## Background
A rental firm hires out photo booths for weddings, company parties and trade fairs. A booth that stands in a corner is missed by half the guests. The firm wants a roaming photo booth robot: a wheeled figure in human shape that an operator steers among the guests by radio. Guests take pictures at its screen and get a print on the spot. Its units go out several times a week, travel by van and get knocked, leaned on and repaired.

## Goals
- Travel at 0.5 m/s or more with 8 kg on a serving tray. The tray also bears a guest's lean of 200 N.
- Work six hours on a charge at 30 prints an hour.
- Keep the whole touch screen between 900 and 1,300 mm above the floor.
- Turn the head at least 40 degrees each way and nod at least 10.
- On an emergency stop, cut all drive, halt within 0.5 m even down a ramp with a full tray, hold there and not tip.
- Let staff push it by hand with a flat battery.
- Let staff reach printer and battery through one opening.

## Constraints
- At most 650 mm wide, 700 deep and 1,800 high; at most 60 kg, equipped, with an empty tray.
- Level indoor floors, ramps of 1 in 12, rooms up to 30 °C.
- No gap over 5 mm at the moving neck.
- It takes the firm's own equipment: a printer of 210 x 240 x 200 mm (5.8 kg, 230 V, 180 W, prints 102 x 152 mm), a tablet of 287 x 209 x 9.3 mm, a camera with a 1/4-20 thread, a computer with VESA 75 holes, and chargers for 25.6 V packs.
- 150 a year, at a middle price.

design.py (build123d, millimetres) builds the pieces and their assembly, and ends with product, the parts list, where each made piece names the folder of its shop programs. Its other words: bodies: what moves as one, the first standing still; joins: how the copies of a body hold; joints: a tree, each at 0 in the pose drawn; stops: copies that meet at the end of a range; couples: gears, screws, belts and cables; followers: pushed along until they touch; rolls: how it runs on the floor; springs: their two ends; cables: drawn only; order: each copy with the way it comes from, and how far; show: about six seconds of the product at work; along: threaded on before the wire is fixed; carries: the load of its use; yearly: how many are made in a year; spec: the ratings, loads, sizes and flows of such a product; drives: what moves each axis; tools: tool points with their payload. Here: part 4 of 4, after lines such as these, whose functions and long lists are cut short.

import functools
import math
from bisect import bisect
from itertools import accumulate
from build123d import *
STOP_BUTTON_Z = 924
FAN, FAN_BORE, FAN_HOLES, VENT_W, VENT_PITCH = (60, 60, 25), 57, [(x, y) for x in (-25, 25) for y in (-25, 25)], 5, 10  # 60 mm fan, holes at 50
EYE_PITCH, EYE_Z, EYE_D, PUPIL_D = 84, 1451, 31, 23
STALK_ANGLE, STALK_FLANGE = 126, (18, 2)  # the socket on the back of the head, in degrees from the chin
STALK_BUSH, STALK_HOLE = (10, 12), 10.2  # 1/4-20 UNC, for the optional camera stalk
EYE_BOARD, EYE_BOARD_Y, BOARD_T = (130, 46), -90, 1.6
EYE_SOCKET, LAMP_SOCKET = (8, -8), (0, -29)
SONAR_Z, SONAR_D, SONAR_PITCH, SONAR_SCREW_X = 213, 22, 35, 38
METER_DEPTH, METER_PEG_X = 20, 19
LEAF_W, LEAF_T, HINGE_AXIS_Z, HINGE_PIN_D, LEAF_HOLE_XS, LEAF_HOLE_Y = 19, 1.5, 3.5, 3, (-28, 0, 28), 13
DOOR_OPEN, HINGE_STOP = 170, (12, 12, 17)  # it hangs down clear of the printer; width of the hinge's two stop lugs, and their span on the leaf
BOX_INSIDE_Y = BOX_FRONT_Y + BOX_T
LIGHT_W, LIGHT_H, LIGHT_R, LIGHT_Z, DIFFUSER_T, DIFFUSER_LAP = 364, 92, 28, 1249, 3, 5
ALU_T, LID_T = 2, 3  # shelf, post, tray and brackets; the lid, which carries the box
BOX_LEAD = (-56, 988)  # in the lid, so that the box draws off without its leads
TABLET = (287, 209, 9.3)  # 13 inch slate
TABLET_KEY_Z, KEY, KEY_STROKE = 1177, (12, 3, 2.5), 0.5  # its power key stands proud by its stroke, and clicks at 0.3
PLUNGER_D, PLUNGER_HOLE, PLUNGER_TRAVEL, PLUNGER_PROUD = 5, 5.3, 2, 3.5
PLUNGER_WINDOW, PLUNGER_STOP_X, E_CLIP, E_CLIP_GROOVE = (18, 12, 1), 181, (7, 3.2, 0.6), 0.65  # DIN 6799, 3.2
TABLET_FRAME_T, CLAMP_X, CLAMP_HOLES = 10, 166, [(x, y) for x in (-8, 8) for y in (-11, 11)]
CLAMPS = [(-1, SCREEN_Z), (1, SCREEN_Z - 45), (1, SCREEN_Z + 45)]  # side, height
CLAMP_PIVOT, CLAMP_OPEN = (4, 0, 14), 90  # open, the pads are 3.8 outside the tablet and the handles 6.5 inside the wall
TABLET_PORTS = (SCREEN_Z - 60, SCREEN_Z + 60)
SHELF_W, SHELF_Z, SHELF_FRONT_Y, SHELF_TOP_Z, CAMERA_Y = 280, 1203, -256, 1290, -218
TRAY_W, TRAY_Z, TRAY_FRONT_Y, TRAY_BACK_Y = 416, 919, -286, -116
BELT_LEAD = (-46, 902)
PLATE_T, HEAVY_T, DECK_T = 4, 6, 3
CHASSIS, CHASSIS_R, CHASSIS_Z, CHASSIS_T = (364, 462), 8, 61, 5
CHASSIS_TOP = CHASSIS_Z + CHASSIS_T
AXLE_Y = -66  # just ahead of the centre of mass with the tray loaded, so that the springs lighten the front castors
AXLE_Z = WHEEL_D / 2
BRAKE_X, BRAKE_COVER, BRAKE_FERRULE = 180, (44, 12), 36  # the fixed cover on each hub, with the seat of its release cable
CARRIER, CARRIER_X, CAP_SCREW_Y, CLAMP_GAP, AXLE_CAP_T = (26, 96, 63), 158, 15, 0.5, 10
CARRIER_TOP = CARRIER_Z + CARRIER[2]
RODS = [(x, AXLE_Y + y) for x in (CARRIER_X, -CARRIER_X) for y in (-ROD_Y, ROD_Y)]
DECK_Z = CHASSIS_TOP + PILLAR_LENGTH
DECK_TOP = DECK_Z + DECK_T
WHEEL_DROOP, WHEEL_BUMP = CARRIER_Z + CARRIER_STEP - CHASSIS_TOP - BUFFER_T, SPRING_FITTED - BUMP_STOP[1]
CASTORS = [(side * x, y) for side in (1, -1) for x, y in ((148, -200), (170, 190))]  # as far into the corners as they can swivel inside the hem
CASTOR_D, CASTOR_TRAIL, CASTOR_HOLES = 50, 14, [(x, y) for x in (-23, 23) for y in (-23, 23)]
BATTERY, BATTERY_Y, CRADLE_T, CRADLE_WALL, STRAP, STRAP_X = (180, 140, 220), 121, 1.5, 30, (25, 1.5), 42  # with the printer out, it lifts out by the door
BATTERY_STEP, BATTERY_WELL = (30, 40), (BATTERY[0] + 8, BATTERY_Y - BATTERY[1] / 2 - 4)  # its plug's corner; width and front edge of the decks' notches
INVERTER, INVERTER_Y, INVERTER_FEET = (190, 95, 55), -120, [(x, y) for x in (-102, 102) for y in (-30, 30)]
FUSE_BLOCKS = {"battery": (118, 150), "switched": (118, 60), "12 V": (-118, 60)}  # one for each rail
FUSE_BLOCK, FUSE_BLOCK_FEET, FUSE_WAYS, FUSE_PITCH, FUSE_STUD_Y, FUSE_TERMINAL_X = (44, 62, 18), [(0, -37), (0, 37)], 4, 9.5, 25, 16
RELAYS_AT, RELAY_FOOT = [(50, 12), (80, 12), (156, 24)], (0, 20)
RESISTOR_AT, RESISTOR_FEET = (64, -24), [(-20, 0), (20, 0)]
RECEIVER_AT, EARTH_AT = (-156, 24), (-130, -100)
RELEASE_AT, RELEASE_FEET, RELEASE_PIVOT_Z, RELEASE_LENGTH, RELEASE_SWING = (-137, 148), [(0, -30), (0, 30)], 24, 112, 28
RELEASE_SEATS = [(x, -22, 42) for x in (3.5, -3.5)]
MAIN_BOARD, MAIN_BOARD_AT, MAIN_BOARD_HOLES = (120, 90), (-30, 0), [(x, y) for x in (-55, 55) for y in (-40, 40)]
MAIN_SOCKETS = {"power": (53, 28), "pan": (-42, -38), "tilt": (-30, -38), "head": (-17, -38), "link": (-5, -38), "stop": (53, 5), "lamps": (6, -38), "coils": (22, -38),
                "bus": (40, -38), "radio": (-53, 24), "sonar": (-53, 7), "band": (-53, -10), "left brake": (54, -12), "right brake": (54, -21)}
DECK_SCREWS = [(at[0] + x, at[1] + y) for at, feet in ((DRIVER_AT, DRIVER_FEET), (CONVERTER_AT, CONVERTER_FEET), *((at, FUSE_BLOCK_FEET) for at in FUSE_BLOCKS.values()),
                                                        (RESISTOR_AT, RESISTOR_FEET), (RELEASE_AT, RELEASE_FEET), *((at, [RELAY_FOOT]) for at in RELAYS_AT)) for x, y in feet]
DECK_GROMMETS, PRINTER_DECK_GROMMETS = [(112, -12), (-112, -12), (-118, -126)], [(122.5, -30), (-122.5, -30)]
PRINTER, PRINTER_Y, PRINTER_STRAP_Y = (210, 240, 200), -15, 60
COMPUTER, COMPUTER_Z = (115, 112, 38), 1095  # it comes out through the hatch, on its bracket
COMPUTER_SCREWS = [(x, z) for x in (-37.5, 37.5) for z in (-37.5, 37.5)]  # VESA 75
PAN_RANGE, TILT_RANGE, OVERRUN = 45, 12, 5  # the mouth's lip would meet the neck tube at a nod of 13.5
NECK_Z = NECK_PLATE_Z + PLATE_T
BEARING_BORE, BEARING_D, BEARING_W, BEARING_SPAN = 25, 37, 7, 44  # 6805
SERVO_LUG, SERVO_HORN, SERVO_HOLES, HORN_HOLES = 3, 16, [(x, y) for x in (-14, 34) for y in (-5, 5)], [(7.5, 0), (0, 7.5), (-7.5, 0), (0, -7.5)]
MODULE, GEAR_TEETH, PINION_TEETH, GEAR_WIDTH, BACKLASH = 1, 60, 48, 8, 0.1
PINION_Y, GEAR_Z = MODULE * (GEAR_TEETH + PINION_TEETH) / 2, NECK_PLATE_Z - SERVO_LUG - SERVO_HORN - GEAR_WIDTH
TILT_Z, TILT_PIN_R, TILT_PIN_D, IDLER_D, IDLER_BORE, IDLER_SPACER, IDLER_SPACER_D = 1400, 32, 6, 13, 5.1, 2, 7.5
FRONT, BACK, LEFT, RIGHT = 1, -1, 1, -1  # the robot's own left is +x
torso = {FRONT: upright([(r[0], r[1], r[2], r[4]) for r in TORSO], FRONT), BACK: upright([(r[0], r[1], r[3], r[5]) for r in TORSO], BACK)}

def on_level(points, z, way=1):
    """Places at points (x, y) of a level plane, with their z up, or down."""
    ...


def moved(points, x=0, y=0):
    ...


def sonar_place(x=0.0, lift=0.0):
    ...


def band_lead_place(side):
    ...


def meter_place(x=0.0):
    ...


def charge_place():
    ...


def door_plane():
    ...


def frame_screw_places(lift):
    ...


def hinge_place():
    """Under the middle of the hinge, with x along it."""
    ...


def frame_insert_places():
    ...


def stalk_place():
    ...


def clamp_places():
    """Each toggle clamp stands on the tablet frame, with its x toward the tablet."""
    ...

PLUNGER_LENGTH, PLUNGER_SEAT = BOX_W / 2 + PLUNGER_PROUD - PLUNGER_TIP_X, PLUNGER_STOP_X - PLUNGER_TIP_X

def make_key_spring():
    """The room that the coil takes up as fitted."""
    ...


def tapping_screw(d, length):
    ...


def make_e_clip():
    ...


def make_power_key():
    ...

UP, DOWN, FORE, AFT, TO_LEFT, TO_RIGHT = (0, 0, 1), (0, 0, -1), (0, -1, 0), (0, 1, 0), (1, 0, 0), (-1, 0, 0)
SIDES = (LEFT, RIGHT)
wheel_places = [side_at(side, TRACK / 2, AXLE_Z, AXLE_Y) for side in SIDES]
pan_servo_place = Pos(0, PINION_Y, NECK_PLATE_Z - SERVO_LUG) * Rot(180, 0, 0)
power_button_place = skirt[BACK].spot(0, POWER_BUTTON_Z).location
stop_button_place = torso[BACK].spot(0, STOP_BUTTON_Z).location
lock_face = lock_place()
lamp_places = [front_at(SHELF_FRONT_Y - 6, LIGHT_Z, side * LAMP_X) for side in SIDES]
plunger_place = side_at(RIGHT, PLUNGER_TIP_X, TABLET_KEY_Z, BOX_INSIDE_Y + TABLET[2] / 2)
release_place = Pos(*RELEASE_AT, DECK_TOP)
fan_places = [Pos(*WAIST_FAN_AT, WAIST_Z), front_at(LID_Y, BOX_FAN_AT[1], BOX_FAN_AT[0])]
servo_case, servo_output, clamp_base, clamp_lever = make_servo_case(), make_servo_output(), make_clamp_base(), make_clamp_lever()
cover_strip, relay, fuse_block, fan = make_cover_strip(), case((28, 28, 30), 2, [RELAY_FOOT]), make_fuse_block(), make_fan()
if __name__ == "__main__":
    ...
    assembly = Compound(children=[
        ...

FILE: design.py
        plunger_place * Pos(0, 0, KEY_STROKE - PLUNGER_TRAVEL) * make_power_key(),  # Power key-1
        plunger_place * Pos(0, 0, PLUNGER_SEAT - PLUNGER_WINDOW[0]) * make_key_spring(),  # Key spring-1
        plunger_place * Pos(0, 0, PLUNGER_SEAT - E_CLIP[2]) * make_e_clip(),  # Key clip-1
        *[place * clamp_base for place in clamp_places()],  # Clamp base
        *[place * clamp_lever for place in clamp_places()],  # Clamp lever
        *[place * Pos(x, y, 1.5) * tapping_screw(2.9, 9.5) for place in clamp_places() for x, y in CLAMP_HOLES],  # Clamp screw
        *[place * fan for place in fan_places],  # Fan
        *[place * seat * tapping_screw(4.2, 13) for place, wall in zip(fan_places, (PLATE_T, LID_T)) for seat in on_level(FAN_HOLES, -wall, -1)],  # Fan screw
    ])


# ================================================================ Product
def copies(name, *numbers):
    """copies("Pin", 4) is Pin-1 to Pin-4; copies("Pin", 3, 4) is Pin-3 and Pin-4."""
    first, last = numbers if len(numbers) == 2 else (1, numbers[0])
    return [f"{name}-{k}" for k in range(first, last + 1)]


def made(name, material, finish, **more):
    return {name: {"folder": name.lower().replace(" ", "_"), "material": material, "finish": finish, **more}}


def unit(name, material, finish, grams, *threads, **more):
    return {"bought": name, "material": material, "finish": finish, "grams": grams, **({"threads": list(threads)} if threads else {}), **more}


def thread(male, d, pitch, z0, z1, x=0, y=0):
    return {"male": male, "d": d, "pitch": pitch, "from": [x, y, z0], "to": [x, y, z1]}


def put(names, way=None, travel=40, **more):
    return {"put": [names] if isinstance(names, str) else names, **({"from": list(way), "travel": travel} if way else {}), **more}


def group(name, *steps):
    return {"group": name, "steps": list(steps)}


def joined(kind, ones, others):
    """Each of ones to the one of others in the same place, or all to a single other."""
    return [[one, other, kind] for one, other in zip(ones, [others] * len(ones) if isinstance(others, str) else others)]


def spot(place, *at):
    return [round(v, 2) for v in (place * Pos(*at)).position] if at else [round(v, 2) for v in place.position]


def axis(place, way=1):
    return [round(way * v, 4) for v in place.z_axis.direction]


def cable(d, *corners, finish="black rubber", bend=3.5):
    """Straight runs between corners, which are points on the body or (body, point) on another; each is rounded to bend diameters."""
    bodies, points = zip(*(p if isinstance(p[0], str) else ("body", p) for p in corners))
    points = [Vector(p) for p in points]
    legs = [(b - a).normalized() for a, b in zip(points, points[1:])]
    through = [(bodies[0], points[0], legs[0])]
    for body, point, before, after in zip(bodies[1:], points[1:], legs, legs[1:]):
        tangent = bend * d * math.tan(math.radians(before.get_angle(after)) / 2)
        through += [(body, point - before * tangent, before), (body, point + after * tangent, after)] if tangent > 1 else [(body, point, (before + after).normalized())]
    through.append((bodies[-1], points[-1], legs[-1]))
    return {"d": d, "finish": finish, "through": [[body, [round(v, 2) for v in p], [round(v, 3) for v in way]] for body, p, way in through]}


STEEL, SHEET_ALU, BAR_ALU = "mild steel S235", "aluminium 5052-H32", "aluminium 6061-T6"
WHITE, FRAME_PAINT = "#eeece6 paint", "dark grey paint"
HUB_MOTOR = "brushless hub servo motor 6.5 inch 24 V 100 W, 4 N m rated, 1024 line encoder, spring-applied brake 4 N m 12 V 8 W with cable hand release"
CASTOR = "low-profile swivel plate castor 50 mm, offset 14, polyurethane, 40 kg"
SERVO = "metal-geared standard servo 6 V 3.4 N m, with 25T disc horn"
HINGE = "friction butt hinge 100 x 38, stainless steel, white, 0.7 N m, with stops at 170 degrees"
CAM_LOCK = "cam lock 19 mm with key"
TOGGLE_CLAMP = "low toggle clamp 27 kg, handle over the bar, opens 90 degrees, with rubber pad"
RELEASE = "latching brake release lever for two Bowden cables, with interlock switch 5 A"
SLATE = "13 inch tablet 287 x 209, USB-C 15 W"
IDLER_BEARING = "flanged ball bearing F695-2RS 5x13x4"
lock_normal = axis(lock_face)

pieces = {
    **{name: spec for names, material, finish in (
        (("Skirt front", "Skirt back", "Torso front", "Torso back", "Left arm outer", "Left arm inner", "Right arm outer", "Right arm inner", "Door", "Door frame"), "ABS", WHITE),
        (("Skirt flange", "Arm former", "Arm rib", "Skirt strip", "Torso strip", "Shoulder strip", "Cover strip", "Tablet frame"), "ABS", "black plastic"),
        (("Head",), "PVC", WHITE),
        (("Print chute", "Neck shroud", "Neck sleeve"), "PETG", "#eeece6 plastic"),
        (("Belt flange", "Head mount"), "PETG", "black plastic"),
        (("Collar",), "PETG", "#a9a9ad paint"),
        (("Face window", "Pupil"), "acrylic", "#101316 plastic"),
        (("Eye ring",), "acrylic", "#3f9bff plastic"),
        (("Diffuser",), "acrylic", "#ffffff plastic"),
        (("Box face", "Box wrap", "Box gusset", "Box tab", "Box lid", "Box post", "Camera shelf"), SHEET_ALU, WHITE),
        (("Tray", "Back cover"), SHEET_ALU, "#b9bcba paint"),
        (("Middle deck", "Printer deck", "Computer bracket", "Servo cheek", "Idler cheek", "Tilt bracket"), SHEET_ALU, "aluminium"),
        (("Pillar", "Wheel carrier", "Pan housing", "Pan spindle", "Bearing spacer", "Pan gear", "Idler spacer", "Key plunger"), BAR_ALU, "aluminium"),
        (("Lens bezel",), BAR_ALU, "#9a8462 aluminium"),
        (("Pan pinion",), "brass C360", "brass"),
        (("Chassis plate", "Mast foot", "Mast upright", "Waist plate", "Torso plate", "Spine tube", "Shoulder bar", "Shoulder plate", "Chest strut", "Strut cap",
          "Neck post", "Neck plate", "Arm tube", "Arm flange", "Tray sleeve", "Tray boss"), STEEL, FRAME_PAINT),
        (("Axle cap", "Battery cradle"), STEEL, "zinc steel"),
        (("Guide rod",), "stainless steel 303", "stainless steel"),
        (("Wheel spring", "Key spring"), "spring steel", "blackened steel"),
        (("Rebound buffer", "Hand pad"), "rubber NR", "black rubber"),
        (("Front lip", "Back lip"), "rubber NR", "black rubber"),  # soft sponge
        (("Main board", "Eye board", "Lamp board"), "FR4", "green plastic"),
    ) for each in names for name, spec in made(each, material, finish).items()},
    **{name: {"bought": size} for size, names in {
        "ISO7380 M3x6": ("Board screw", "Horn screw", "Lamp screw"), "ISO7380 M3x8": ("Frame screw",), "ISO7380 M3x10": ("Cover screw", "Hinge screw"), "ISO7380 M3x12": ("Sonar screw",),
        "ISO7380 M4x6": ("Inverter screw", "Earth screw"), "ISO7380 M4x8": ("Deck screw", "Computer screw", "Shelf screw", "Lid screw"),
        "ISO7380 M5x8": ("Castor screw", "Foot screw", "Post screw"), "ISO7380 M6x12": ("Tray screw",), "ISO7380 M6x70": ("Tray bolt",), "ISO7380 M8x16": ("Strut screw",),
        "ISO4762 M3x8": ("Servo screw",), "ISO4762 M3x12": ("Pinion screw", "Yoke screw"), "ISO4762 M4x10": ("Housing screw", "Head screw"),
        "ISO4762 M4x8": ("Pan servo screw",), "ISO7380 M4x12": ("Belt screw",), "ISO4762 M5x12": ("Skirt screw",), "ISO4762 M5x16": ("Idler screw",), "ISO4762 M6x12": ("Shoulder screw",),
        "ISO4762 M6x16": ("Chassis screw", "Rod screw", "Waist screw"), "ISO4762 M6x20": ("Mast screw",), "ISO4762 M6x25": ("Axle screw",), "ISO4026 M5x16": ("Set screw",),
        "TAPPING 2.9x9.5": ("Clamp screw", "Eye screw"),
        "TAPPING 4.2x9.5": ("Bracket screw",), "TAPPING 4.2x13": ("Fan screw",), "DIN6799 3.2": ("Key clip",), "ROD M6x30": ("Pillar stud",), "STUD M5x12": ("Cradle stud",),
        "ISO4032 M3": ("Hinge nut",), "ISO4032 M5": ("Cradle nut",), "ISO4032 M6": ("Tray nut",), "ISO7040 M5": ("Idler nut",), "ISO4035 M8x1": ("Socket nut",),
        "CLINCH M4": ("Deck nut", "Head nut", "Shelf nut", "Gusset nut"), "CLINCH M5": ("Foot nut", "Post nut"), "CLINCH M6": ("Waist nut",),
        "STANDOFF M3x10": ("Board standoff",), "STANDOFF M3x8": ("Lamp standoff",), "INSERT M3x4": ("Frame insert",), "INSERT M3x6": ("Cover insert",), "INSERT M5x8": ("Skirt insert",),
        "INSERT M4x8": ("Belt insert",), "ISO2338 4x10": ("Housing dowel",),
        "ISO2338 5x16": ("Pan stop pin",), "ISO2338 6x10": ("Tilt stop pin",), "BEARING 6805": ("Pan bearing outer", "Pan bearing inner"),
        "JACK 5.5x2.1": ("Charging socket",)}.items() for name in names},
    "Hub stator": unit(HUB_MOTOR, "steel", "steel", 1800),
    "Hub rotor": unit(HUB_MOTOR, "aluminium", "dark grey paint", 950),
    "Tyre": unit(HUB_MOTOR, "rubber", "black rubber", 400),
    "Castor plate": unit(CASTOR, "steel", "zinc steel", 80),
    "Castor fork": unit(CASTOR, "steel", "zinc steel", 55),
    "Castor wheel": unit(CASTOR, "polyurethane", "dark grey plastic", 40),
    "Rod washer": unit("heavy washer DIN 7349 M6", "steel", "zinc steel", 4.6),
    "Guide bush": unit("sintered bronze bush 12x16x20", "bronze", "bronze", 12),
    "Bump stop": unit("rubber buffer 20x30, M6 stud", "rubber", "black rubber", 22, thread(True, 6, 1, 0, -18)),
    "Battery": unit("LiFePO4 battery 25.6 V 40 Ah, with protection board, thermistor and XT60 socket", "plastic", "#1f62c4 plastic", 7400),
    "Battery strap": unit("hook-and-loop strap 25 x 900", "fabric", "black fabric", 22),
    "Printer strap": unit("hook-and-loop strap 25 x 900", "fabric", "black fabric", 22),
    "Inverter": unit("sine-wave inverter 24 V to 230 V 500 W, isolated output with overload cut-out", "aluminium", "#2a4f8f paint", 850),
    "Motor driver": unit("dual hub servo driver 24 V, 2 x 15 A, RS-485", "aluminium", "black paint", 430),
    "Converter": unit("DC converter 24 V to 12 V 10 A, short-circuit proof", "aluminium", "aluminium", 250),
    "Fuse block": unit("blade fuse block 32 V 60 A, four ways on a common positive bus, with a negative bus", "plastic", "black plastic", 70),
    "Release base": unit(RELEASE, "steel", "zinc steel", 75),
    "Release lever": unit(RELEASE, "aluminium", "#c8201e plastic", 35),
    "Fan": unit("axial fan 60 x 60 x 25, 12 V 1.5 W, 35 m3/h", "plastic", "black plastic", 55),
    "Stalk socket": unit("flanged threaded bush 1/4-20, 10 x 12", "brass", "nickel", 8, thread(False, 6.35, 1.27, STALK_FLANGE[1], -STALK_BUSH[1])),
    "Main relay": unit("power relay 24 V coil, 40 A contact", "plastic", "black plastic", 35),
    "Stop relay": unit("power relay 12 V coil, 40 A contact", "plastic", "black plastic", 35),
    "Precharge resistor": unit("aluminium-clad resistor 22 ohm 25 W", "aluminium", "#b08d3c aluminium", 14),
    "Radio receiver": unit("2.4 GHz eight-channel radio receiver 5 V", "plastic", "black plastic", 8),
    "Printer": unit("dye-sublimation photo printer 102 x 152 mm, 230 V 180 W, double insulated", "plastic", "#3a3d42 plastic", 5800),
    "Computer": unit("mini computer 12 V 25 W", "aluminium", "dark grey paint", 480, *(thread(False, 4, 0.7, 0, 8, x, y) for x, y in COMPUTER_SCREWS)),
    "Tablet": unit(SLATE, "glass", "#16303a plastic", 880),
    "Power key": unit(SLATE, "aluminium", "aluminium", 0.2),
    "Camera": unit("8 MP USB camera 5 V", "aluminium", "black paint", 150, thread(False, 6.35, 1.27, 0, 7)),
    "Quick release": unit("quick-release clamp and plate, 38 mm dovetail, 1/4-20", "aluminium", "black paint", 90,
                          thread(False, 6.35, 1.27, 0, 10), thread(True, 6.35, 1.27, 23, 27.5)),
    "Thumb screw": unit("thumb screw 1/4-20 x 10", "steel", "black plastic", 10, thread(True, 6.35, 1.27, 0, -10)),
    "Deck grommet": unit("rubber grommet for a 28 mm hole", "rubber", "black rubber", 3),
    "Belt grommet": unit("rubber grommet for an 18 mm hole in 3 mm", "rubber", "black rubber", 1.5),
    "Box grommet": unit("rubber grommet for an 18 mm hole in 3 mm", "rubber", "black rubber", 1.5),
    "Edge trim": unit("EPDM edge trim for 4 mm", "rubber", "black rubber", 120),
    "Light band": unit("self-adhesive RGB LED strip in opal polyurethane 18 x 5, 5 V 5 W", "polyurethane", "#d58cf0 plastic", 60),
    "Sonar": unit("ultrasonic range sensor 5 V", "plastic", "black plastic", 35, *(thread(False, 3, 0.5, -4.4, -14, side * SONAR_SCREW_X) for side in SIDES)),
    "Power button": unit("latching lit push switch 19 mm, 24 V 3 A", "stainless steel", "#f08a2c plastic", 20, thread(True, 19, 1, 0, -20)),
    "Power button nut": unit("panel nut M19x1", "brass", "nickel", 3, thread(False, 19, 1, 0, 3)),
    "Stop button": unit("emergency stop switch 22 mm, normally closed, 24 V 10 A", "plastic", "#b3161a plastic", 35, thread(True, 22, 1.5, 0, -18)),
    "Stop button nut": unit("panel nut M22x1.5", "plastic", "black plastic", 2, thread(False, 22, 1.5, 0, 4)),
    "Voltmeter": unit("clip-in LED panel voltmeter 30 V, 22 mm shank", "ABS", "#3a0c10 plastic", 18),
    "Frame leaf": unit(HINGE, "stainless steel", WHITE, 36),
    "Door leaf": unit(HINGE, "stainless steel", WHITE, 30),
    "Lock barrel": unit(CAM_LOCK, "zinc", "chrome", 18, thread(True, 19, 1, 0, -15)),
    "Lock plug": unit(CAM_LOCK, "zinc", "chrome", 18, thread(False, 4, 0.7, -17, -8)),
    "Lock nut": unit("cam lock nut M19x1", "brass", "nickel", 3, thread(False, 19, 1, 0, 3)),
    "Lock cam": unit("cranked cam 28 mm for the lock", "steel", "zinc steel", 8),
    "Lock screw": unit("flange screw M4x7 for the lock", "steel", "zinc steel", 2, thread(True, 4, 0.7, 0, -7)),
    "Servo case": unit(SERVO, "aluminium", "#b02020 aluminium", 58),
    "Servo output": unit(SERVO, "aluminium", "aluminium", 6, *(thread(False, 3, 0.5, SERVO_HORN, SERVO_HORN - 4, x, y) for x, y in HORN_HOLES)),
    "Circlip": unit("circlip DIN 471 25 x 1.2", "spring steel", "blackened steel", 2, flexible=True),
    "Idler bearing outer": unit(IDLER_BEARING, "steel", "steel", 1.6),
    "Idler bearing inner": unit(IDLER_BEARING, "steel", "steel", 1),
    "Clamp base": unit(TOGGLE_CLAMP, "steel", "zinc steel", 20),
    "Clamp lever": unit(TOGGLE_CLAMP, "steel", "#c8201e plastic", 25),
}

sides = list(enumerate(("left", "right"), 1))
bodies = {
    "body": [],
    **{f"{name} carrier": [f"Wheel carrier-{k}", f"Bump stop-{k}", f"Hub stator-{k}", f"Axle cap-{k}", *copies("Axle screw", 2 * k - 1, 2 * k),
                           *copies("Guide bush", 2 * k - 1, 2 * k), *copies("Guide bush", 2 * k + 3, 2 * k + 4)] for k, name in sides},
    **{f"{name} wheel": [f"Hub rotor-{k}", f"Tyre-{k}"] for k, name in sides},
    **{f"castor fork {k}": [f"Castor fork-{k}"] for k in range(1, 5)},
    **{f"castor wheel {k}": [f"Castor wheel-{k}"] for k in range(1, 5)},
    "pinion": ["Servo output-1", "Pan pinion-1", *copies("Pinion screw", 4)],
    "neck": ["Pan spindle-1", *copies("Pan bearing inner", 2), "Circlip-1", "Pan gear-1", "Pan stop pin-1", "Set screw-1", "Servo cheek-1", "Idler cheek-1",
             *copies("Yoke screw", 4), "Servo case-2", *copies("Servo screw", 4), "Idler bearing outer-1", "Tilt stop pin-1"],
    "head": ["Head-1", "Tilt bracket-1", "Servo output-2", *copies("Horn screw", 4), "Idler bearing inner-1", "Idler spacer-1", "Idler screw-1", "Idler nut-1",
             *copies("Head nut", 2), *copies("Head screw", 2), "Front lip-1", "Back lip-1", "Eye board-1", *copies("Eye screw", 4), "Face window-1", *copies("Eye ring", 2), *copies("Pupil", 2),
             "Head mount-1", "Neck sleeve-1", "Stalk socket-1"],
    "door": ["Door-1", "Print chute-1", "Lock barrel-1", "Lock nut-1", "Door leaf-1", *copies("Hinge screw", 3), *copies("Hinge nut", 3)],
    "key": ["Lock plug-1", "Lock cam-1", "Lock screw-1"],
    "plunger": ["Key plunger-1", "Key clip-1"],
    "power key": ["Power key-1"],
    "release lever": ["Release lever-1"],
    **{f"clamp {k}": [f"Clamp lever-{k}"] for k in range(1, 4)},
}

joins = [
    # MIG fillets on the steel frames, TIG on the aluminium box
    *joined("weld", copies("Mast upright", 2), copies("Mast foot", 2)), *joined("weld", copies("Mast upright", 2), "Waist plate-1"),
    *joined("weld", copies("Spine tube", 2), "Torso plate-1"), *joined("weld", copies("Neck post", 2), "Neck plate-1"),
    *joined("weld", [*copies("Spine tube", 2), *copies("Shoulder plate", 2), *copies("Neck post", 2), "Chest strut-1"], "Shoulder bar-1"),
    ["Strut cap-1", "Chest strut-1", "weld"], *joined("weld", copies("Arm flange", 2), copies("Arm tube", 2)),
    *joined("weld", copies("Tray sleeve", 2) + copies("Tray boss", 2), copies("Arm tube", 2) * 2),
    *joined("weld", ["Box face-1", *copies("Box gusset", 2), *copies("Box tab", 2)], "Box wrap-1"),
    # Methacrylate on the shells, retaining compound on the idler spacer, acrylic cement in the eyes;
    # panes, light band, receiver, buffers and the head's lip are on double-sided tape
    *joined("glue", ["Skirt back-1", "Skirt flange-1", "Edge trim-1", "Light band-1"], "Skirt front-1"), *joined("glue", ["Skirt flange-1", "Edge trim-1"], "Skirt back-1"),
    *joined("glue", ["Torso back-1", "Belt flange-1", "Collar-1"], "Torso front-1"), *joined("glue", ["Belt flange-2", "Collar-1", *copies("Cover strip", 2)], "Torso back-1"),
    *(join for half in ("front", "back") for join in (*joined("glue", copies("Skirt strip", 2), f"Skirt {half}-1"),
                                                      *joined("glue", copies("Torso strip", 2) + copies("Shoulder strip", 2), f"Torso {half}-1"))),
    *(join for half in ("outer", "inner") for join in joined("glue", copies("Arm rib", 2), [f"Left arm {half}-1", f"Right arm {half}-1"])),
    ["Neck shroud-1", "Collar-1", "glue"], ["Idler spacer-1", "Tilt bracket-1", "glue"],
    ["Left arm outer-1", "Left arm inner-1", "glue"], ["Right arm outer-1", "Right arm inner-1", "glue"],
    *joined("glue", copies("Arm former", 4), ["Left arm outer-1", "Left arm inner-1", "Right arm inner-1", "Right arm outer-1"]),
    *joined("glue", copies("Arm former", 4), ["Arm tube-1"] * 2 + ["Arm tube-2"] * 2),
    *joined("glue", ["Head mount-1", "Neck sleeve-1", "Stalk socket-1"], "Head-1"),
    *joined("glue", ["Front lip-1", "Back lip-1"], "Neck sleeve-1"),
    ["Face window-1", "Head-1", "glue"], *joined("glue", copies("Eye ring", 2), "Face window-1"), *joined("glue", copies("Pupil", 2), copies("Eye ring", 2)),
    *joined("glue", ["Diffuser-1", "Tablet frame-1"], "Box face-1"), ["Lens bezel-1", "Diffuser-1", "glue"], ["Radio receiver-1", "Middle deck-1", "glue"],
    *joined("glue", copies("Rebound buffer", 4), "Chassis plate-1"), ["Print chute-1", "Door-1", "glue"],
    # Bushes and self-clinching parts are drawn at their holes' size; the brass inserts are knurled and melted in
    *joined("press", copies("Guide bush", 8), (["Wheel carrier-1"] * 2 + ["Wheel carrier-2"] * 2) * 2),
    *joined("press", copies("Cradle stud", 4), "Battery cradle-1"), *joined("press", copies("Deck nut", len(DECK_SCREWS)) + copies("Board standoff", 4), "Middle deck-1"),
    *joined("press", copies("Waist nut", 4), "Torso plate-1"), *joined("press", copies("Skirt insert", 6), "Skirt flange-1"),
    *joined("press", copies("Frame insert", len(frame_insert_places())), "Skirt back-1"), *joined("press", copies("Cover insert", 4), ["Cover strip-1"] * 2 + ["Cover strip-2"] * 2),
    *joined("press", copies("Head nut", 2), "Tilt bracket-1"), *joined("press", copies("Foot nut", 2), "Tray-1"), *joined("press", copies("Post nut", 4), "Box post-1"),
    *joined("press", copies("Shelf nut", 2) + copies("Lamp standoff", 8), "Camera shelf-1"), *joined("press", copies("Gusset nut", 4), copies("Box gusset", 2) + copies("Box tab", 2)),
    *joined("press", copies("Belt insert", 4), ["Belt flange-1"] * 2 + ["Belt flange-2"] * 2), *joined("press", copies("Housing dowel", 2), "Neck plate-1"),
    # The pan bearings are a light push fit, and are located by shoulders, spacer and circlip
    *joined("press", copies("Pan bearing outer", 2), "Pan housing-1"), *joined("press", copies("Pan bearing inner", 2), "Pan spindle-1"),
    ["Pan stop pin-1", "Pan gear-1", "press"], *joined("press", ["Idler bearing outer-1", "Tilt stop pin-1"], "Idler cheek-1"),
    ["Circlip-1", "Pan spindle-1", "snap"], ["Key clip-1", "Key plunger-1", "snap"], ["Voltmeter-1", "Skirt back-1", "snap"],
    *joined("snap", copies("Deck grommet", 5), ["Middle deck-1"] * 3 + ["Printer deck-1"] * 2), ["Belt grommet-1", "Torso front-1", "snap"], ["Box grommet-1", "Box lid-1", "snap"],
    *joined("tie", copies("Battery strap", 2), "Battery-1"), ["Printer strap-1", "Printer-1", "tie"],
]

joints = [
    *({"name": f"{name} springing", "type": "slide", "on": "body", "moves": f"{name} carrier", "at": [side * CARRIER_X, AXLE_Y, AXLE_Z], "axis": UP,
       "range": [-WHEEL_DROOP, WHEEL_BUMP]} for (_, name), side in zip(sides, SIDES)),
    *({"name": f"{name} wheel", "type": "hinge", "on": f"{name} carrier", "moves": f"{name} wheel", "at": spot(place), "axis": TO_LEFT}
      for (_, name), place in zip(sides, wheel_places)),
    *({"name": f"castor swivel {k}", "type": "hinge", "on": "body", "moves": f"castor fork {k}", "at": [x, y, CHASSIS_Z - 8], "axis": UP} for k, (x, y) in enumerate(CASTORS, 1)),
    *({"name": f"castor wheel {k}", "type": "hinge", "on": f"castor fork {k}", "moves": f"castor wheel {k}", "at": [x, y + CASTOR_TRAIL, CASTOR_D / 2], "axis": TO_LEFT}
      for k, (x, y) in enumerate(CASTORS, 1)),
    # Pan and tilt have the controller's ranges; their stop pins meet 5 degrees farther on
    {"name": "pan", "type": "hinge", "on": "body", "moves": "neck", "at": [0, 0, NECK_Z + BEARING_SPAN / 2], "axis": UP, "range": [-PAN_RANGE, PAN_RANGE]},
    {"name": "pan servo", "type": "hinge", "on": "body", "moves": "pinion", "at": spot(pan_servo_place, 0, 0, 8), "axis": UP},
    {"name": "tilt", "type": "hinge", "on": "neck", "moves": "head", "at": [0, 0, TILT_Z], "axis": TO_LEFT, "range": [-TILT_RANGE, TILT_RANGE]},
    {"name": "door", "type": "hinge", "on": "body", "moves": "door", "at": spot(hinge_place(), 0, 0, HINGE_AXIS_Z), "axis": TO_RIGHT, "range": [0, DOOR_OPEN], "after": {"lock": 90},
     "holds_by": ["Door leaf-1", "Frame leaf-1"]},
    {"name": "lock", "type": "hinge", "on": "door", "moves": "key", "at": spot(lock_face), "axis": lock_normal, "range": [0, 90], "holds_by": ["Lock plug-1", "Lock barrel-1"]},
    {"name": "tablet key", "type": "slide", "on": "body", "moves": "plunger", "at": spot(plunger_place), "axis": TO_LEFT, "range": [0, PLUNGER_TRAVEL]},
    {"name": "power key", "type": "slide", "on": "body", "moves": "power key", "at": spot(plunger_place, 0, 0, -PLUNGER_TRAVEL), "axis": TO_LEFT, "range": [0, KEY_STROKE]},
    {"name": "brake release", "type": "hinge", "on": "body", "moves": "release lever", "at": spot(release_place, 0, 0, RELEASE_PIVOT_Z), "axis": TO_RIGHT,
     "range": [0, RELEASE_SWING], "holds_by": ["Release lever-1", "Release base-1"]},
    *({"name": f"clamp {k}", "type": "hinge", "on": "body", "moves": f"clamp {k}", "at": spot(place, *CLAMP_PIVOT), "axis": axis(place * Rot(90, 0, 0)), "range": [0, CLAMP_OPEN],
       "holds_by": [f"Clamp lever-{k}", f"Clamp base-{k}"]} for k, place in enumerate(clamp_places(), 1)),
]

def drive_unit(k):
    way = TO_LEFT if k == 1 else TO_RIGHT
    return group(f"drive {k}", put(f"Wheel carrier-{k}"), put(copies("Guide bush", 2 * k - 1, 2 * k), DOWN), put(copies("Guide bush", 2 * k + 3, 2 * k + 4), UP),
                 put(f"Bump stop-{k}", UP), put([f"Hub stator-{k}", f"Hub rotor-{k}", f"Tyre-{k}"], way, 60), put(f"Axle cap-{k}", DOWN),
                 put(copies("Axle screw", 2 * k - 1, 2 * k), DOWN))


def arm_unit(k, name, out, inward):
    formers = (1, 2) if k == 1 else (4, 3)
    return group(f"arm {k}", put(f"Arm tube-{k}"), put(f"Arm flange-{k}", inward), put([f"Tray sleeve-{k}", f"Tray boss-{k}"], UP, 70),
                 put(f"Arm former-{formers[1]}", inward), put(f"Arm rib-{k}", out), put(f"Arm former-{formers[0]}", out),
                 put(f"{name} arm outer-1", out, 60), put(f"{name} arm inner-1", inward, 60))


# Screws and nuts in the running gear, mast, arms and neck are set with medium threadlocker.
# For service: fuses, brake release and printer by the door, and with the printer out the battery, boards, relays and waist screws too; computer, waist fan,
# pan servo and arm screws by the hatch; the head, once its lip is peeled out, by two screws behind its face window and eye board; the box by its four lid screws, and the tablet lifts straight out of its open clamps; wheels and castors from below.
order = [
    # Base
    put("Chassis plate-1"),
    *(put([f"Castor plate-{k}", f"Castor fork-{k}", f"Castor wheel-{k}"], DOWN) for k in range(1, 5)), put(copies("Castor screw", 16), DOWN, 70),
    put(copies("Guide rod", 4) + copies("Pillar", 4), UP), put(copies("Rod washer", 4), DOWN), put(copies("Chassis screw", 8), DOWN),
    put(copies("Rebound buffer", 4), UP, 120),
    drive_unit(1), put("@drive 1", UP, 190), drive_unit(2), put("@drive 2", UP, 190), put(copies("Wheel spring", 4), UP),
    group("cradle", put("Battery cradle-1"), put(copies("Cradle stud", 4), UP)), put("@cradle", UP, 130), put(copies("Cradle nut", 4), DOWN),
    put("Inverter-1", UP, 120), put([*copies("Inverter screw", 4), "Earth screw-1"], UP, 70),
    group("deck", put("Middle deck-1"), put(copies("Deck nut", len(DECK_SCREWS)) + copies("Board standoff", 4), DOWN), put(copies("Deck grommet", 3), UP),
          put(["Motor driver-1", "Converter-1", *copies("Fuse block", 3), "Main relay-1", *copies("Stop relay", 2), "Precharge resistor-1", "Radio receiver-1", "Main board-1"], UP),
          put(["Release base-1", "Release lever-1"], UP),
          put(copies("Deck screw", len(DECK_SCREWS)) + copies("Board screw", 4), UP)),
    # Long M6 studs in the rods guide springs and deck while it is pressed down, with 100 N; the rod screws then take their place one by one
    put("@deck", UP), put(copies("Rod washer", 5, 8), UP), put(copies("Rod screw", 4) + copies("Pillar stud", 4), UP), put(copies("Pillar", 5, 8), UP),
    group("printer deck", put("Printer deck-1"), put(copies("Deck grommet", 4, 5), UP)), put("@printer deck", UP),
    group("mast", put(copies("Mast foot", 2)), put(copies("Mast upright", 2), UP), put("Waist plate-1", UP)),
    put("@mast", UP), put(copies("Mast screw", 4), UP),
    # Skirt
    group("skirt", put("Skirt flange-1"), put(copies("Skirt insert", 6), DOWN), put("Skirt back-1", AFT, 280), put(copies("Skirt strip", 2), FORE),
          put("Skirt front-1", FORE, 280),  # the bare shell is now filled, sanded and painted
          *(put(f"Frame insert-{k}", axis(place), 20) for k, place in enumerate(frame_insert_places(), 1)),
          put("Power button-1", axis(power_button_place)), put("Power button nut-1", axis(power_button_place, -1)),
          put("Voltmeter-1", axis(meter_place())), put("Charging socket-1", axis(charge_place())), put("Socket nut-1", axis(charge_place(), -1)),
          put("Edge trim-1", DOWN), put("Light band-1", FORE, 110),
          put("Sonar-1", axis(sonar_place(), -1)), put(copies("Sonar screw", 2), axis(sonar_place()))),
    put("@skirt", UP, 880), put(copies("Skirt screw", 6), DOWN),
    # Upper body, built on the bench
    group("pan bearing", put("Pan housing-1"), put(["Pan bearing outer-2", "Pan bearing inner-2"], DOWN, 60), put("Bearing spacer-1", DOWN, 60),
          put(["Pan bearing outer-1", "Pan bearing inner-1"], DOWN), put("Pan spindle-1", UP, 90), put("Circlip-1", DOWN)),
    group("gear", put("Pan gear-1"), put("Pan stop pin-1", UP)),
    group("computer", put("Computer bracket-1"), put("Computer-1", AFT), put(copies("Computer screw", 4), FORE)),
    arm_unit(1, "Left", TO_LEFT, TO_RIGHT), arm_unit(2, "Right", TO_RIGHT, TO_LEFT),
    *(group(f"belt {k}", put(f"Belt flange-{k}"), put(copies("Belt insert", 2 * k - 1, 2 * k), DOWN)) for k in (1, 2)),
    group("chest", put("Torso front-1"), put("@belt 1", AFT, 100), put(copies("Torso strip", 2) + copies("Shoulder strip", 2), AFT)),
    *(group(f"strip {k}", put(f"Cover strip-{k}"), put(copies("Cover insert", 2 * k - 1, 2 * k), AFT)) for k in (1, 2)),
    group("back", put("Torso back-1"), put("@belt 2", FORE, 100), put("@strip 1", FORE, 100), put("@strip 2", FORE, 100)),
    # The torso's halves are bonded round the bare frame; then, with its openings masked, it is filled, sanded and painted
    group("torso", put("Torso plate-1"), put(copies("Spine tube", 2), UP), put("Shoulder bar-1", UP), put("Shoulder plate-1", TO_LEFT), put("Shoulder plate-2", TO_RIGHT),
          put("Chest strut-1", FORE), put("Strut cap-1", FORE), put(copies("Neck post", 2), UP), put("Neck plate-1", UP),
          put(copies("Waist nut", 4) + copies("Housing dowel", 2), UP), put("@chest", FORE, 170), put("@back", AFT, 120), put(copies("Belt screw", 4), DOWN)),
    # Into the painted torso: the pan bearing down the neck; all else, and the screws of the painted arms, by the hatch
    group("upper body", put("@torso"),
          put("@arm 1", TO_LEFT), put(copies("Shoulder screw", 4), path=[[-130, 0, 0], [0, 140, 0]]),
          put("@arm 2", TO_RIGHT), put(copies("Shoulder screw", 5, 8), path=[[130, 0, 0], [0, 140, 0]]),
          put("@pan bearing", UP, 110), put(copies("Housing screw", 4), UP, 120),
          put("@gear", path=[[0, 0, -18], [0, 48, 0], [0, 0, -50], [0, 100, 0]]), put("Set screw-1", FORE, 110),
          put(["Servo case-1", "Servo output-1"], path=[[0, 0, -75], [0, 90, 0]]), put(copies("Pan servo screw", 4), path=[[0, 0, -50], [0, 90, 0]]),
          put("Pan pinion-1", path=[[0, 0, -40], [0, 90, 0]]), put(copies("Pinion screw", 4), path=[[0, 0, -40], [0, 90, 0]]),
          put("Stop button-1", axis(stop_button_place), 50), put("Stop button nut-1", path=[axis(stop_button_place, -40), [0, 0, 170], [0, 100, 0]]),
          put("Belt grommet-1", axis(torso[FRONT].spot(*BELT_LEAD).location)), put("Fan-1", path=[[0, 0, 200], [0, 130, 0]]), put(copies("Fan screw", 4), DOWN),
          put("@computer", path=[[0, 5, 0], [0, 0, 28], [0, 110, 0]]), put(copies("Bracket screw", 4), AFT, 100), put("Back cover-1", AFT), put(copies("Cover screw", 4), AFT)),
    # Through the doorway: the waist screws, upright from below, then battery and printer; then the door
    put("@upper body", UP), put(copies("Waist screw", 4), path=[[0, 0, -400], [0, 320, 0]]),
    put("Battery-1", path=[[0, 0, 232], [0, 200, 0]]), put(copies("Battery strap", 2), in_place="threaded"),
    put("Printer-1", AFT, 400), put("Printer strap-1", in_place="threaded"),
    group("door", put("Door-1"), put("Print chute-1", FORE), put(["Lock barrel-1", "Lock plug-1"], lock_normal), put("Lock nut-1", axis(lock_face, -1)),
          put("Door frame-1", axis(door_plane().location), 60), put(["Frame leaf-1", "Door leaf-1"], axis(hinge_place())), put(copies("Hinge screw", 3), axis(hinge_place())),
          put(copies("Hinge nut", 3), axis(hinge_place(), -1), 20), put("Lock cam-1", axis(lock_face, -1)), put("Lock screw-1", axis(lock_face, -1))),
    put("@door", path=[[0, 1.7, -5], [0, 140, 0]]), *(put(f"Frame screw-{k}", axis(place), 20) for k, place in enumerate(frame_screw_places(0), 1)),
    put(copies("Hinge screw", 4, 6), axis(hinge_place()), 20),
    # Head
    put("Collar-1", UP), put("Neck shroud-1", UP),
    group("idler", put("Idler cheek-1"), put(["Idler bearing outer-1", "Idler bearing inner-1"], TO_RIGHT), put("Tilt stop pin-1", TO_RIGHT)),
    group("bracket", put("Tilt bracket-1"), put(copies("Head nut", 2), AFT, 60)),
    group("tilt unit", put("Servo cheek-1"), put("@idler", UP, 110), put(["Servo case-2", "Servo output-2"], TO_LEFT), put(copies("Servo screw", 4), TO_LEFT),
          put("@bracket", path=[[1.8, 0, 0], [0, 0, 60]]), put(copies("Horn screw", 4), TO_LEFT), put("Idler spacer-1", TO_RIGHT), put("Idler screw-1", TO_RIGHT),
          put("Idler nut-1", path=[[9, 0, 0], [0, -40, 0]])),
    put("@tilt unit", UP, 80), put(copies("Yoke screw", 4), UP, 150),
    group("skull", put("Head-1"), put("Head mount-1", FORE, 140), put("Neck sleeve-1", DOWN, 60), put("Stalk socket-1", axis(stalk_place()))),
    put("@skull", UP, 140), put(copies("Head screw", 2), FORE, 100), put("Eye board-1", FORE), put(copies("Eye screw", 4), FORE),
    group("face", put("Face window-1"), put(copies("Eye ring", 2), FORE), put(copies("Pupil", 2), FORE)), put("@face", FORE),
    put("Front lip-1", path=[[0, 0, -46], [0, -130, 0]]), put("Back lip-1", path=[[0, 0, -46], [0, 130, 0]]),
    # Tray and booth box
    put(copies("Hand pad", 2), UP), group("tray", put("Tray-1"), put(copies("Foot nut", 2), DOWN, 60)), put("@tray", UP, 100),
    put(copies("Tray bolt", 2) + copies("Tray screw", 2), UP, 80), put(copies("Tray nut", 2), DOWN),
    group("post", put("Box post-1"), put(copies("Post nut", 4), AFT)), put("@post", FORE, 160), put(copies("Foot screw", 2), UP),
    group("lid", put("Camera shelf-1"), put(copies("Shelf nut", 2), FORE, 20), put(copies("Lamp standoff", 8), AFT, 20), put(copies("Lamp board", 2), FORE),
          put(copies("Lamp screw", 8), FORE), put("Quick release-1", UP, 100), put("Thumb screw-1", DOWN), put("Camera-1", path=[[0, 0, 10], [0, 70, 0], [0, 0, 60]]),
          put("Box lid-1", AFT), put([*copies("Shelf screw", 2), "Box grommet-1"], AFT), put("Fan-2", FORE, 130), put(copies("Fan screw", 5, 8), AFT)),
    put("@lid", FORE, 160), put([*copies("Post screw", 4), "Strut screw-1"], FORE),
    *(group(f"gusset {k}", put(name), put(f"Gusset nut-{k}", FORE)) for k, name in enumerate(copies("Box gusset", 2) + copies("Box tab", 2), 1)),
    group("box", put("Box wrap-1"), put("Box face-1", FORE), *(put(f"@gusset {k}", AFT) for k in range(1, 5)),
          put("Diffuser-1", path=[[0, 20, 0], [0, 0, -110], [0, 140, 0]]), put("Lens bezel-1", FORE), put("Tablet frame-1", path=[[0, 30, 0], [0, 0, 35], [0, 130, 0]]),
          put("Key spring-1", AFT, 160), put("Key plunger-1", TO_RIGHT, 60), put("Key clip-1", AFT, 160),
          *(put([f"Clamp base-{k}", f"Clamp lever-{k}"], AFT, 160) for k in range(1, 4)), put(copies("Clamp screw", 12), AFT, 160),
          put(["Tablet-1", "Power key-1"], AFT, 160, aside={f"Clamp lever-{k}": [side * 24, 22, 0] for k, (side, _) in enumerate(CLAMPS, 1)})),
    put("@box", FORE, 180), put(copies("Lid screw", 4), AFT, 20),
]


def hop(start, z, end):
    """Up from one terminal, across at the height z, and down to another."""
    return start, (*start[:2], z), (*end[:2], z), end


def socket(name):
    return (*moved([MAIN_SOCKETS[name]], *MAIN_BOARD_AT)[0], DECK_Z + 10 + BOARD_T)


def fuse(rail, way):
    """The load terminal of a way, 1 to 4, on a rail's fuse block."""
    x, y = FUSE_BLOCKS[rail]
    return x + FUSE_TERMINAL_X, y + (way - (FUSE_WAYS + 1) / 2) * FUSE_PITCH, DECK_TOP + FUSE_BLOCK[2] + 2


def bus(rail):
    """The stud that feeds all four ways of a rail's fuse block."""
    x, y = FUSE_BLOCKS[rail]
    return x, y + FUSE_STUD_Y, DECK_TOP + FUSE_BLOCK[2] + 8


def blade(k, u, v):
    """A terminal on top of the second (0) or first (1) stop relay, or the main relay (2)."""
    return RELAYS_AT[k][0] + u, RELAYS_AT[k][1] + v, RELAYS_Z


def over(terminal, z):
    return (*terminal[:2], z)


def up_mast(side, u, v, low, high):
    """A place in the loom that runs beside an upright, from the height low under the printer deck, through the waist, to high."""
    x, y = PRINTER_DECK_GROMMETS[0]
    return [(side * out + u, y + v, z) for out, z in ((x, low), (x, 510), (68, 812), (14, 850), (14, high))]


def from_socket(name, u, v, low, high):
    return socket(name), (*socket(name)[:2], low), *up_mast(RIGHT, u, v, low, high)


def into_computer(x):
    return (x, 34, 955), (x, 34, COMPUTER_Z - COMPUTER[1] / 2)


def into_box(u, v=0):
    """Out through the belt, up behind the tray and in through the lid."""
    inside, outside = (spot(torso[FRONT].spot(*BELT_LEAD).location, u, v, w) for w in (-16, 17 - v))
    x, z = BOX_LEAD[0] + u, BOX_LEAD[1] + v
    return inside, outside, (*outside[:2], 936), (x, v - 124, z), (x, -178, z)


def into_tablet(z):
    y = BOX_INSIDE_Y + TABLET[2] / 2
    return (-160, -240, z), (-160, y, z), (-TABLET[0] / 2, y, z)


def on(body, *points):
    return [(body, point) for point in points]


RELAYS_Z, CONVERTER_Z, DRIVER_Z, RESISTOR_Z = (DECK_TOP + high for high in (30, 30, 29, 15))
battery_socket = (BATTERY[0] / 2 - BATTERY_STEP[0] + 8, BATTERY_Y + BATTERY[1] / 2 - 15, CHASSIS_TOP + CRADLE_T + BATTERY[2] - BATTERY_STEP[1] / 2)
printer_plugs = [(x, PRINTER_Y - PRINTER[1] / 2, 330) for x in (-50, 50)]
lamp_sockets = [spot(place, LAMP_SOCKET[0] + pair, LAMP_SOCKET[1] - 6, BOARD_T + 2) for place in lamp_places[::-1] for pair in (-2.2, 2.2)]
release_seats = [spot(release_place, *seat) for seat in RELEASE_SEATS]
release_switch = [spot(release_place, side * 8, -18, 16) for side in SIDES]
fan_leads = [spot(fan_places[0], x, -FAN[1] / 2, z) for x, z in ((0, 12), (-22, 22))] + [spot(fan_places[1], 0, -FAN[1] / 2, 20)]

# Rails; each has a fuse block whose stud feeds all four ways
#   25.6 V 40 Ah  battery, by its XT60 plug (the isolator, just inside the door), to block 1, which is always live:
#     1  30 A     main relay's contact, to block 2
#     3  1 A      power button, which feeds that relay's coil
#     4  5 A      charging socket, for a 4 A charger; way 2 is spare
#   25.6 V 30 A   block 2, switched:
#     1  15 A     stop relays 1 and 2 in series, motor driver: two hub motors of 7 A peak
#     2  15 A     inverter, 230 V 0.8 A to the printer; the inverter's case is bonded to a bare spot on the chassis by a screw of its own
#     3  7.5 A    converter, to block 3
#     4  1 A      voltmeter
#   12 V 10 A     block 3:
#     1  1 A      both fans, 0.13 A each, whenever the robot is on; way 2 is spare
#     3  5 A      computer 2 A and, through its USB-C, the tablet's 15 W
#     4  7.5 A    main board, with three resettable fuses:
#       F1 3.5 A  the brake release's switch and the stop button in series, and behind them all that drives or lets go: both stop relays' coils, 0.13 A each
#                 on Q2 and Q3; both wheel brakes, 0.67 A each on Q4; U2, 6 V 3 A, for the pan and tilt servos, both at work or one stalled
#       F2 1.5 A  fill lights, 0.9 A on Q1
#       F3 2 A    U1, 5 V 3 A: controller, receiver, sonar, light band and eyes
# Watts in use: computer 24, tablet 15, fill lights 11, brakes 16, relays 3, band 5, head 5, fans 3, servos and logic 3, which is 94 ahead of the converter; main relay 2,
# inverter and printer idle 15, 30 prints an hour 26, driving 10. Nine tenths of the battery's 1,024 Wh last 6.3 hours at these 147 W.
# Each hub motor's cable has three phases and its encoder's wires, and ends on the motor driver, which the main board commands by RS-485, with ramps
# of 0.5 m/s2; its brake has a lead of its own to the main board. The servos have their own feedback, and plain extension leads: ground, 6 V, signal.
# The computer's link to the main board is a USB to 5 V serial lead, with the bridge in its plug.
# The stop button takes the supply off all four drives and lets the brakes close; the computer stays on. The main board drops relays and brakes when
# the radio is lost. To start, it closes relay 1, which charges the driver through the resistor across relay 2, and then relay 2; it reads the driver's
# rail at each step, and won't start on a stuck contact.
# To wheel it by hand, with or without a battery, the release lever is pulled back: it holds both brakes open by cable, and its switch keeps the drives off.
# Each cable is drawn as one line with all its cores, without its plugs (at the waist too), ring terminals and ties; the return cores end on the negative buses
cables = [
    # Battery rail
    cable(7, battery_socket, over(bus("battery"), battery_socket[2]), bus("battery"), finish="red rubber"),
    cable(6, *hop(fuse("battery", 1), 236, blade(2, -8, 8)), finish="red rubber"),
    cable(3, *(spot(power_button_place, 0, 3, w) for w in (-32, -44)), (98, 204, 190), (98, 204, 220), (126, 190, 220), over(fuse("battery", 3), 220), fuse("battery", 3),
          finish="red rubber"),
    cable(3, *(spot(power_button_place, 0, -3, w) for w in (-32, -44)), (104, 206, 186), (104, 206, 246), (146, 180, 246), (146, 56, 246), over(blade(2, 8, 8), 246), blade(2, 8, 8)),
    cable(4, *(spot(charge_place(), 0, 0, w) for w in (-13, -45)), (-140, 208, 112), (140, 208, 112), (140, 208, 226), over(fuse("battery", 4), 226), fuse("battery", 4)),
    # Switched rail
    cable(6, *hop(blade(2, -8, -8), 262, bus("switched")), finish="red rubber"),
    cable(5, *hop(fuse("switched", 1), 232, blade(1, 6, 6)), finish="red rubber"),
    cable(5, *hop(blade(1, 10, -6), 232, blade(0, 4, -6)), finish="red rubber"),
    cable(6, *hop(blade(0, -6, -6), 234, (6, -55, DRIVER_Z)), finish="red rubber"),
    *(cable(2.5, *hop((RESISTOR_AT[0] + u, RESISTOR_AT[1], RESISTOR_Z), 222, blade(0, u, -11)), finish="red rubber") for u in (10, -10)),
    cable(7, *hop(fuse("switched", 2), 246, (107, -10, 105)), (60, -42, 105), (60, INVERTER_Y + INVERTER[1] / 2, 105), finish="red rubber"),
    cable(5, fuse("switched", 3), over(fuse("switched", 3), 254), (138, -30, 254), (134, -70, 254), (134, -70, CONVERTER_Z), finish="red rubber"),
    cable(3, *(spot(meter_place(), 0, 0, w) for w in (-METER_DEPTH, -40)), (94, 214, 136), (94, 214, 226), (104, 130, 226), over(fuse("switched", 4), 226), fuse("switched", 4)),
    # 12 V rail; its leads cross the deck ahead of the battery
    cable(5, (98, -70, CONVERTER_Z), (98, -70, 256), (90, 38, 256), (-112, 38, 256), over(bus("12 V"), 256), bus("12 V"), finish="red rubber"),
    cable(5, fuse("12 V", 4), over(fuse("12 V", 4), 245), (-113, 52, 245), (-108, 28, 245), over(socket("power"), 245), socket("power"), finish="red rubber"),
    cable(3, (-INVERTER[0] / 2, EARTH_AT[1], 100), (*EARTH_AT, 100), (*EARTH_AT, CHASSIS_TOP + 2.2), finish="#7fb51e rubber"),
    # The printer's mains lead; like its USB lead it has a loop that lets the printer slide right out of the door
    cable(6, (-INVERTER[0] / 2, DECK_GROMMETS[2][1], 100), (*DECK_GROMMETS[2], 100), (*DECK_GROMMETS[2], 230), (-100, -162, 285), (-100, -152, 480), (-50, -152, 480),
          (-50, -178, 330), printer_plugs[0]),
    # Hub motors and their brakes, with a loop for the springing
    *(cable(7, *on(f"{name} carrier", (side * 149, AXLE_Y, AXLE_Z), (side * 112, AXLE_Y, AXLE_Z), (side * 88, 14, 112)), (side * 116, -8, 152), (side * 116, -8, 240),
            (side * 45, -55, 240), (side * 45, -55, DRIVER_Z)) for (_, name), side in zip(sides, SIDES)),
    *(cable(3, *on(f"{name} carrier", (side * 143, AXLE_Y - 6, AXLE_Z), (side * 112, AXLE_Y - 6, AXLE_Z), (side * 84, -24, 125)), (side * 112, -18, 152),
            *hop((side * 112, -18, 152), 216, socket(f"{name} brake"))[1:]) for (_, name), side in zip(sides, SIDES)),
    # Bowden cables from the release lever to both brakes
    *(cable(5, seat, *way, (side * BRAKE_X, AXLE_Y, 256), *on(f"{name} carrier", (side * BRAKE_X, AXLE_Y, AXLE_Z + BRAKE_FERRULE)), finish="grey rubber", bend=8)
      for (_, name), side, seat, way in zip(sides, SIDES, release_seats, ([(-133.5, 112, 223), (-144, 88, 230), (-144, 20, 276), (110, 20, 276)],
                                                                         [(-140.5, 112, 223), (-147, 88, 223), (-147, 40, 223)]))),
    # Signals in the base; the lead to relay 2 also brings back the driver's rail
    cable(3.5, *hop(socket("bus"), 222, (-10, -55, DRIVER_Z)), finish="grey rubber"),
    *(cable(3, *hop(socket("coils"), z, blade(k, -8, 8))) for k, z in enumerate((223, 240))),
    cable(3, *hop((*RECEIVER_AT, DECK_TOP + 12), 208, socket("radio")), finish="grey rubber"),
    cable(3.5, *(spot(sonar_place(), 0, 0, w) for w in (-28, -50)), (-138, -150, 216), (-138, 7, 216), over(socket("sonar"), 216), socket("sonar"), finish="grey rubber"),
    cable(3, *(spot(band_lead_place(RIGHT), 3, 0, w) for w in (1, -28)), (-182, -105, 208), (-130, -66, 208), over(socket("band"), 208), socket("band")),
    # Up the mast: the computer's leads on the left, the main board's on the right
    cable(4.5, fuse("12 V", 3), over(fuse("12 V", 3), 266), (-100, 30, 266), (70, 30, 266), *up_mast(LEFT, -4, 4, 266, 955), *into_computer(34)),
    cable(4, printer_plugs[1], (50, -174, 330), (50, -152, 480), (85, -152, 480), (85, -164, 320), (122, -150, 320), *up_mast(LEFT, 0, -5, 320, 955), *into_computer(14),
          finish="grey rubber"),
    cable(3, *from_socket("link", 0, 0, 247, 955), *into_computer(-34), finish="grey rubber"),
    cable(3.5, socket("stop"), over(socket("stop"), 232), (-95, 16, 232), (-95, release_switch[0][1], 232), (-102, *release_switch[0][1:]), release_switch[0]),
    cable(3.5, release_switch[1], (-176, *release_switch[1][1:]), (-176, release_switch[1][1], 254), (-176, 40, 254), *up_mast(RIGHT, 5, 4, 254, STOP_BUTTON_Z),
          *(spot(stop_button_place, 0, 0, w) for w in (-60, -38))),
    cable(3, fuse("12 V", 1), over(fuse("12 V", 1), 238), *up_mast(RIGHT, 0, 7, 238, 862), (0, -26, 876), (0, -26, fan_leads[0][2]), fan_leads[0]),
    cable(3, *from_socket("pan", -5, 4, 226, 1000), (-92, -30, 1110), (-92, -30, 1226), (-60, PINION_Y, 1226), (-10, PINION_Y, 1226)),
    # Through the hollow spindle, which gives them its length to twist in
    cable(3, *from_socket("tilt", -7, -2, 233, 1174), (-3, 2, 1174), (-3, 2, 1215), *on("neck", (-3, 2, 1335), (4, 0, 1352), (4, 0, TILT_Z - 30))),
    cable(3.5, *from_socket("head", -4, -7, 240, 1172), (2, -3, 1172), (2, -3, 1215), *on("neck", (2, -3, 1338), (2, -28, 1360)),
          *on("head", (18, -44, 1390), (EYE_SOCKET[0], -44, EYE_Z + EYE_SOCKET[1]), (EYE_SOCKET[0], EYE_BOARD_Y, EYE_Z + EYE_SOCKET[1]))),
    # Booth box: the leads of the fan and the fill lights stay with the lid; the tablet's and the camera's have loops that let the box be drawn 250 forward
    cable(4, *from_socket("lamps", 5, -4, 261, BELT_LEAD[1]), *into_box(2.5), (-54, -215, 1060), (*lamp_sockets[0][:2], 1130), lamp_sockets[0]),
    cable(3, fan_leads[1], (-22, -18, fan_leads[1][2]), (-34, -40, 906), *into_box(0, 4), over(fan_leads[2], 1000), fan_leads[2]),
    cable(3, *hop(lamp_sockets[1], 1190, lamp_sockets[2])),
    cable(4, *into_computer(-14)[::-1], (-34, -30, 925), *into_box(-2.5), (-60, -178, 1180), (-100, -170, 1180), (-100, -170, TABLET_PORTS[0]),
          *into_tablet(TABLET_PORTS[0])),
    cable(3.5, (0, CAMERA_Y + 20, LIGHT_Z), (0, -178, LIGHT_Z), (-80, -185, LIGHT_Z), (-80, -198, 1010), (-112, -198, 1010), (-112, -198, TABLET_PORTS[1]),
          *into_tablet(TABLET_PORTS[1])),
]

product = {
    "name": "Roaming photo booth robot",
    "yearly": 150,
    "pieces": pieces,
    "bodies": bodies,
    "joins": joins,
    "joints": joints,
    "stops": [
        *({"joint": f"{name} springing", "at": at, "between": pair} for k, name in sides
          for at, pair in ((-WHEEL_DROOP, [f"Wheel carrier-{k}", f"Rebound buffer-{2 * k}"]), (WHEEL_BUMP, [f"Bump stop-{k}", "Middle deck-1"]))),
        {"joint": "door", "at": 0, "between": ["Door-1", "Skirt back-1"]},
        {"joint": "door", "at": DOOR_OPEN, "between": ["Door leaf-1", "Frame leaf-1"]},
        {"joint": "tablet key", "at": 0, "between": ["Key clip-1", "Tablet frame-1"]},
        {"joint": "tablet key", "at": PLUNGER_TRAVEL, "between": ["Key plunger-1", "Tablet-1"]},
    ],
    "couples": [{"follows": "pan servo", "drive": "pan", "ratio": -GEAR_TEETH / PINION_TEETH, "between": ["Pan pinion-1", "Pan gear-1"]}],
    "followers": [{"joint": "power key", "between": ["Power key-1", "Key plunger-1"], "toward": -1}],
    "springs": [
        *({"copy": f"Wheel spring-{k}", "from": ["left carrier" if x > 0 else "right carrier", [x, y, CARRIER_TOP]], "to": ["body", [x, y, DECK_Z]]}
          for k, (x, y) in enumerate(RODS, 1)),
        {"copy": "Key spring-1", "from": ["body", spot(plunger_place, 0, 0, PLUNGER_SEAT - PLUNGER_WINDOW[0])], "to": ["plunger", spot(plunger_place, 0, 0, PLUNGER_SEAT - E_CLIP[2])]},
    ],
    "drives": [
        *({"joint": f"{name} wheel", "by": [f"Hub stator-{k}", f"Hub rotor-{k}"], "rated": 4, "peak": 8, "speed": 420, "brake": True} for k, name in sides),
        {"joint": "pan", "by": ["Servo case-1", "Servo output-1"], "rated": 0.8, "peak": 2.5, "speed": 60, "brake": False},
        {"joint": "tilt", "by": ["Servo case-2", "Servo output-2"], "rated": 1.0, "peak": 3.4, "speed": 40, "brake": False},
    ],
    "tools": [{"on": "Tray-1", "at": [0, -230, TRAY_Z + ALU_T], "payload_kg": 8}],
    "rolls": {"along": FORE, "wheels": [["left wheel", "Tyre-1"], ["right wheel", "Tyre-2"], *([f"castor wheel {k}", f"Castor wheel-{k}"] for k in range(1, 5))]},
    "carries": [{"on": ["Tray-1"], "newtons": 80}],
    "cables": cables,
    "order": order,
    "show": [
        {"move": {"roll": 600}, "seconds": 1.8},
        {"move": {"pan": 40, "tilt": -8}, "seconds": 0.9},
        {"move": {"pan": -40, "tilt": 0}, "seconds": 1.4},
        {"move": {"pan": 0, "tilt": 11}, "seconds": 0.8},
        {"light": True, "move": {"tilt": 0}, "seconds": 0.6},
        {"move": {"roll": 0}, "seconds": 1.5},
    ],
    "spec": {"size": [None, None, 1600], "grams": 40100 + sum(pieces[name]["grams"] for name in ("Printer", "Tablet", "Camera", "Computer", "Inverter")),
             "volts": 25.6, "watts": 147, "run_hours": 6, "loads": [{"on": "Tray-1", "newtons": 200, "way": DOWN, "at": [0, -230, TRAY_Z + ALU_T]}],
             "mates": [["Computer bracket-1", "VESA 75"], ["Camera-1", "1/4-20"]]},
}
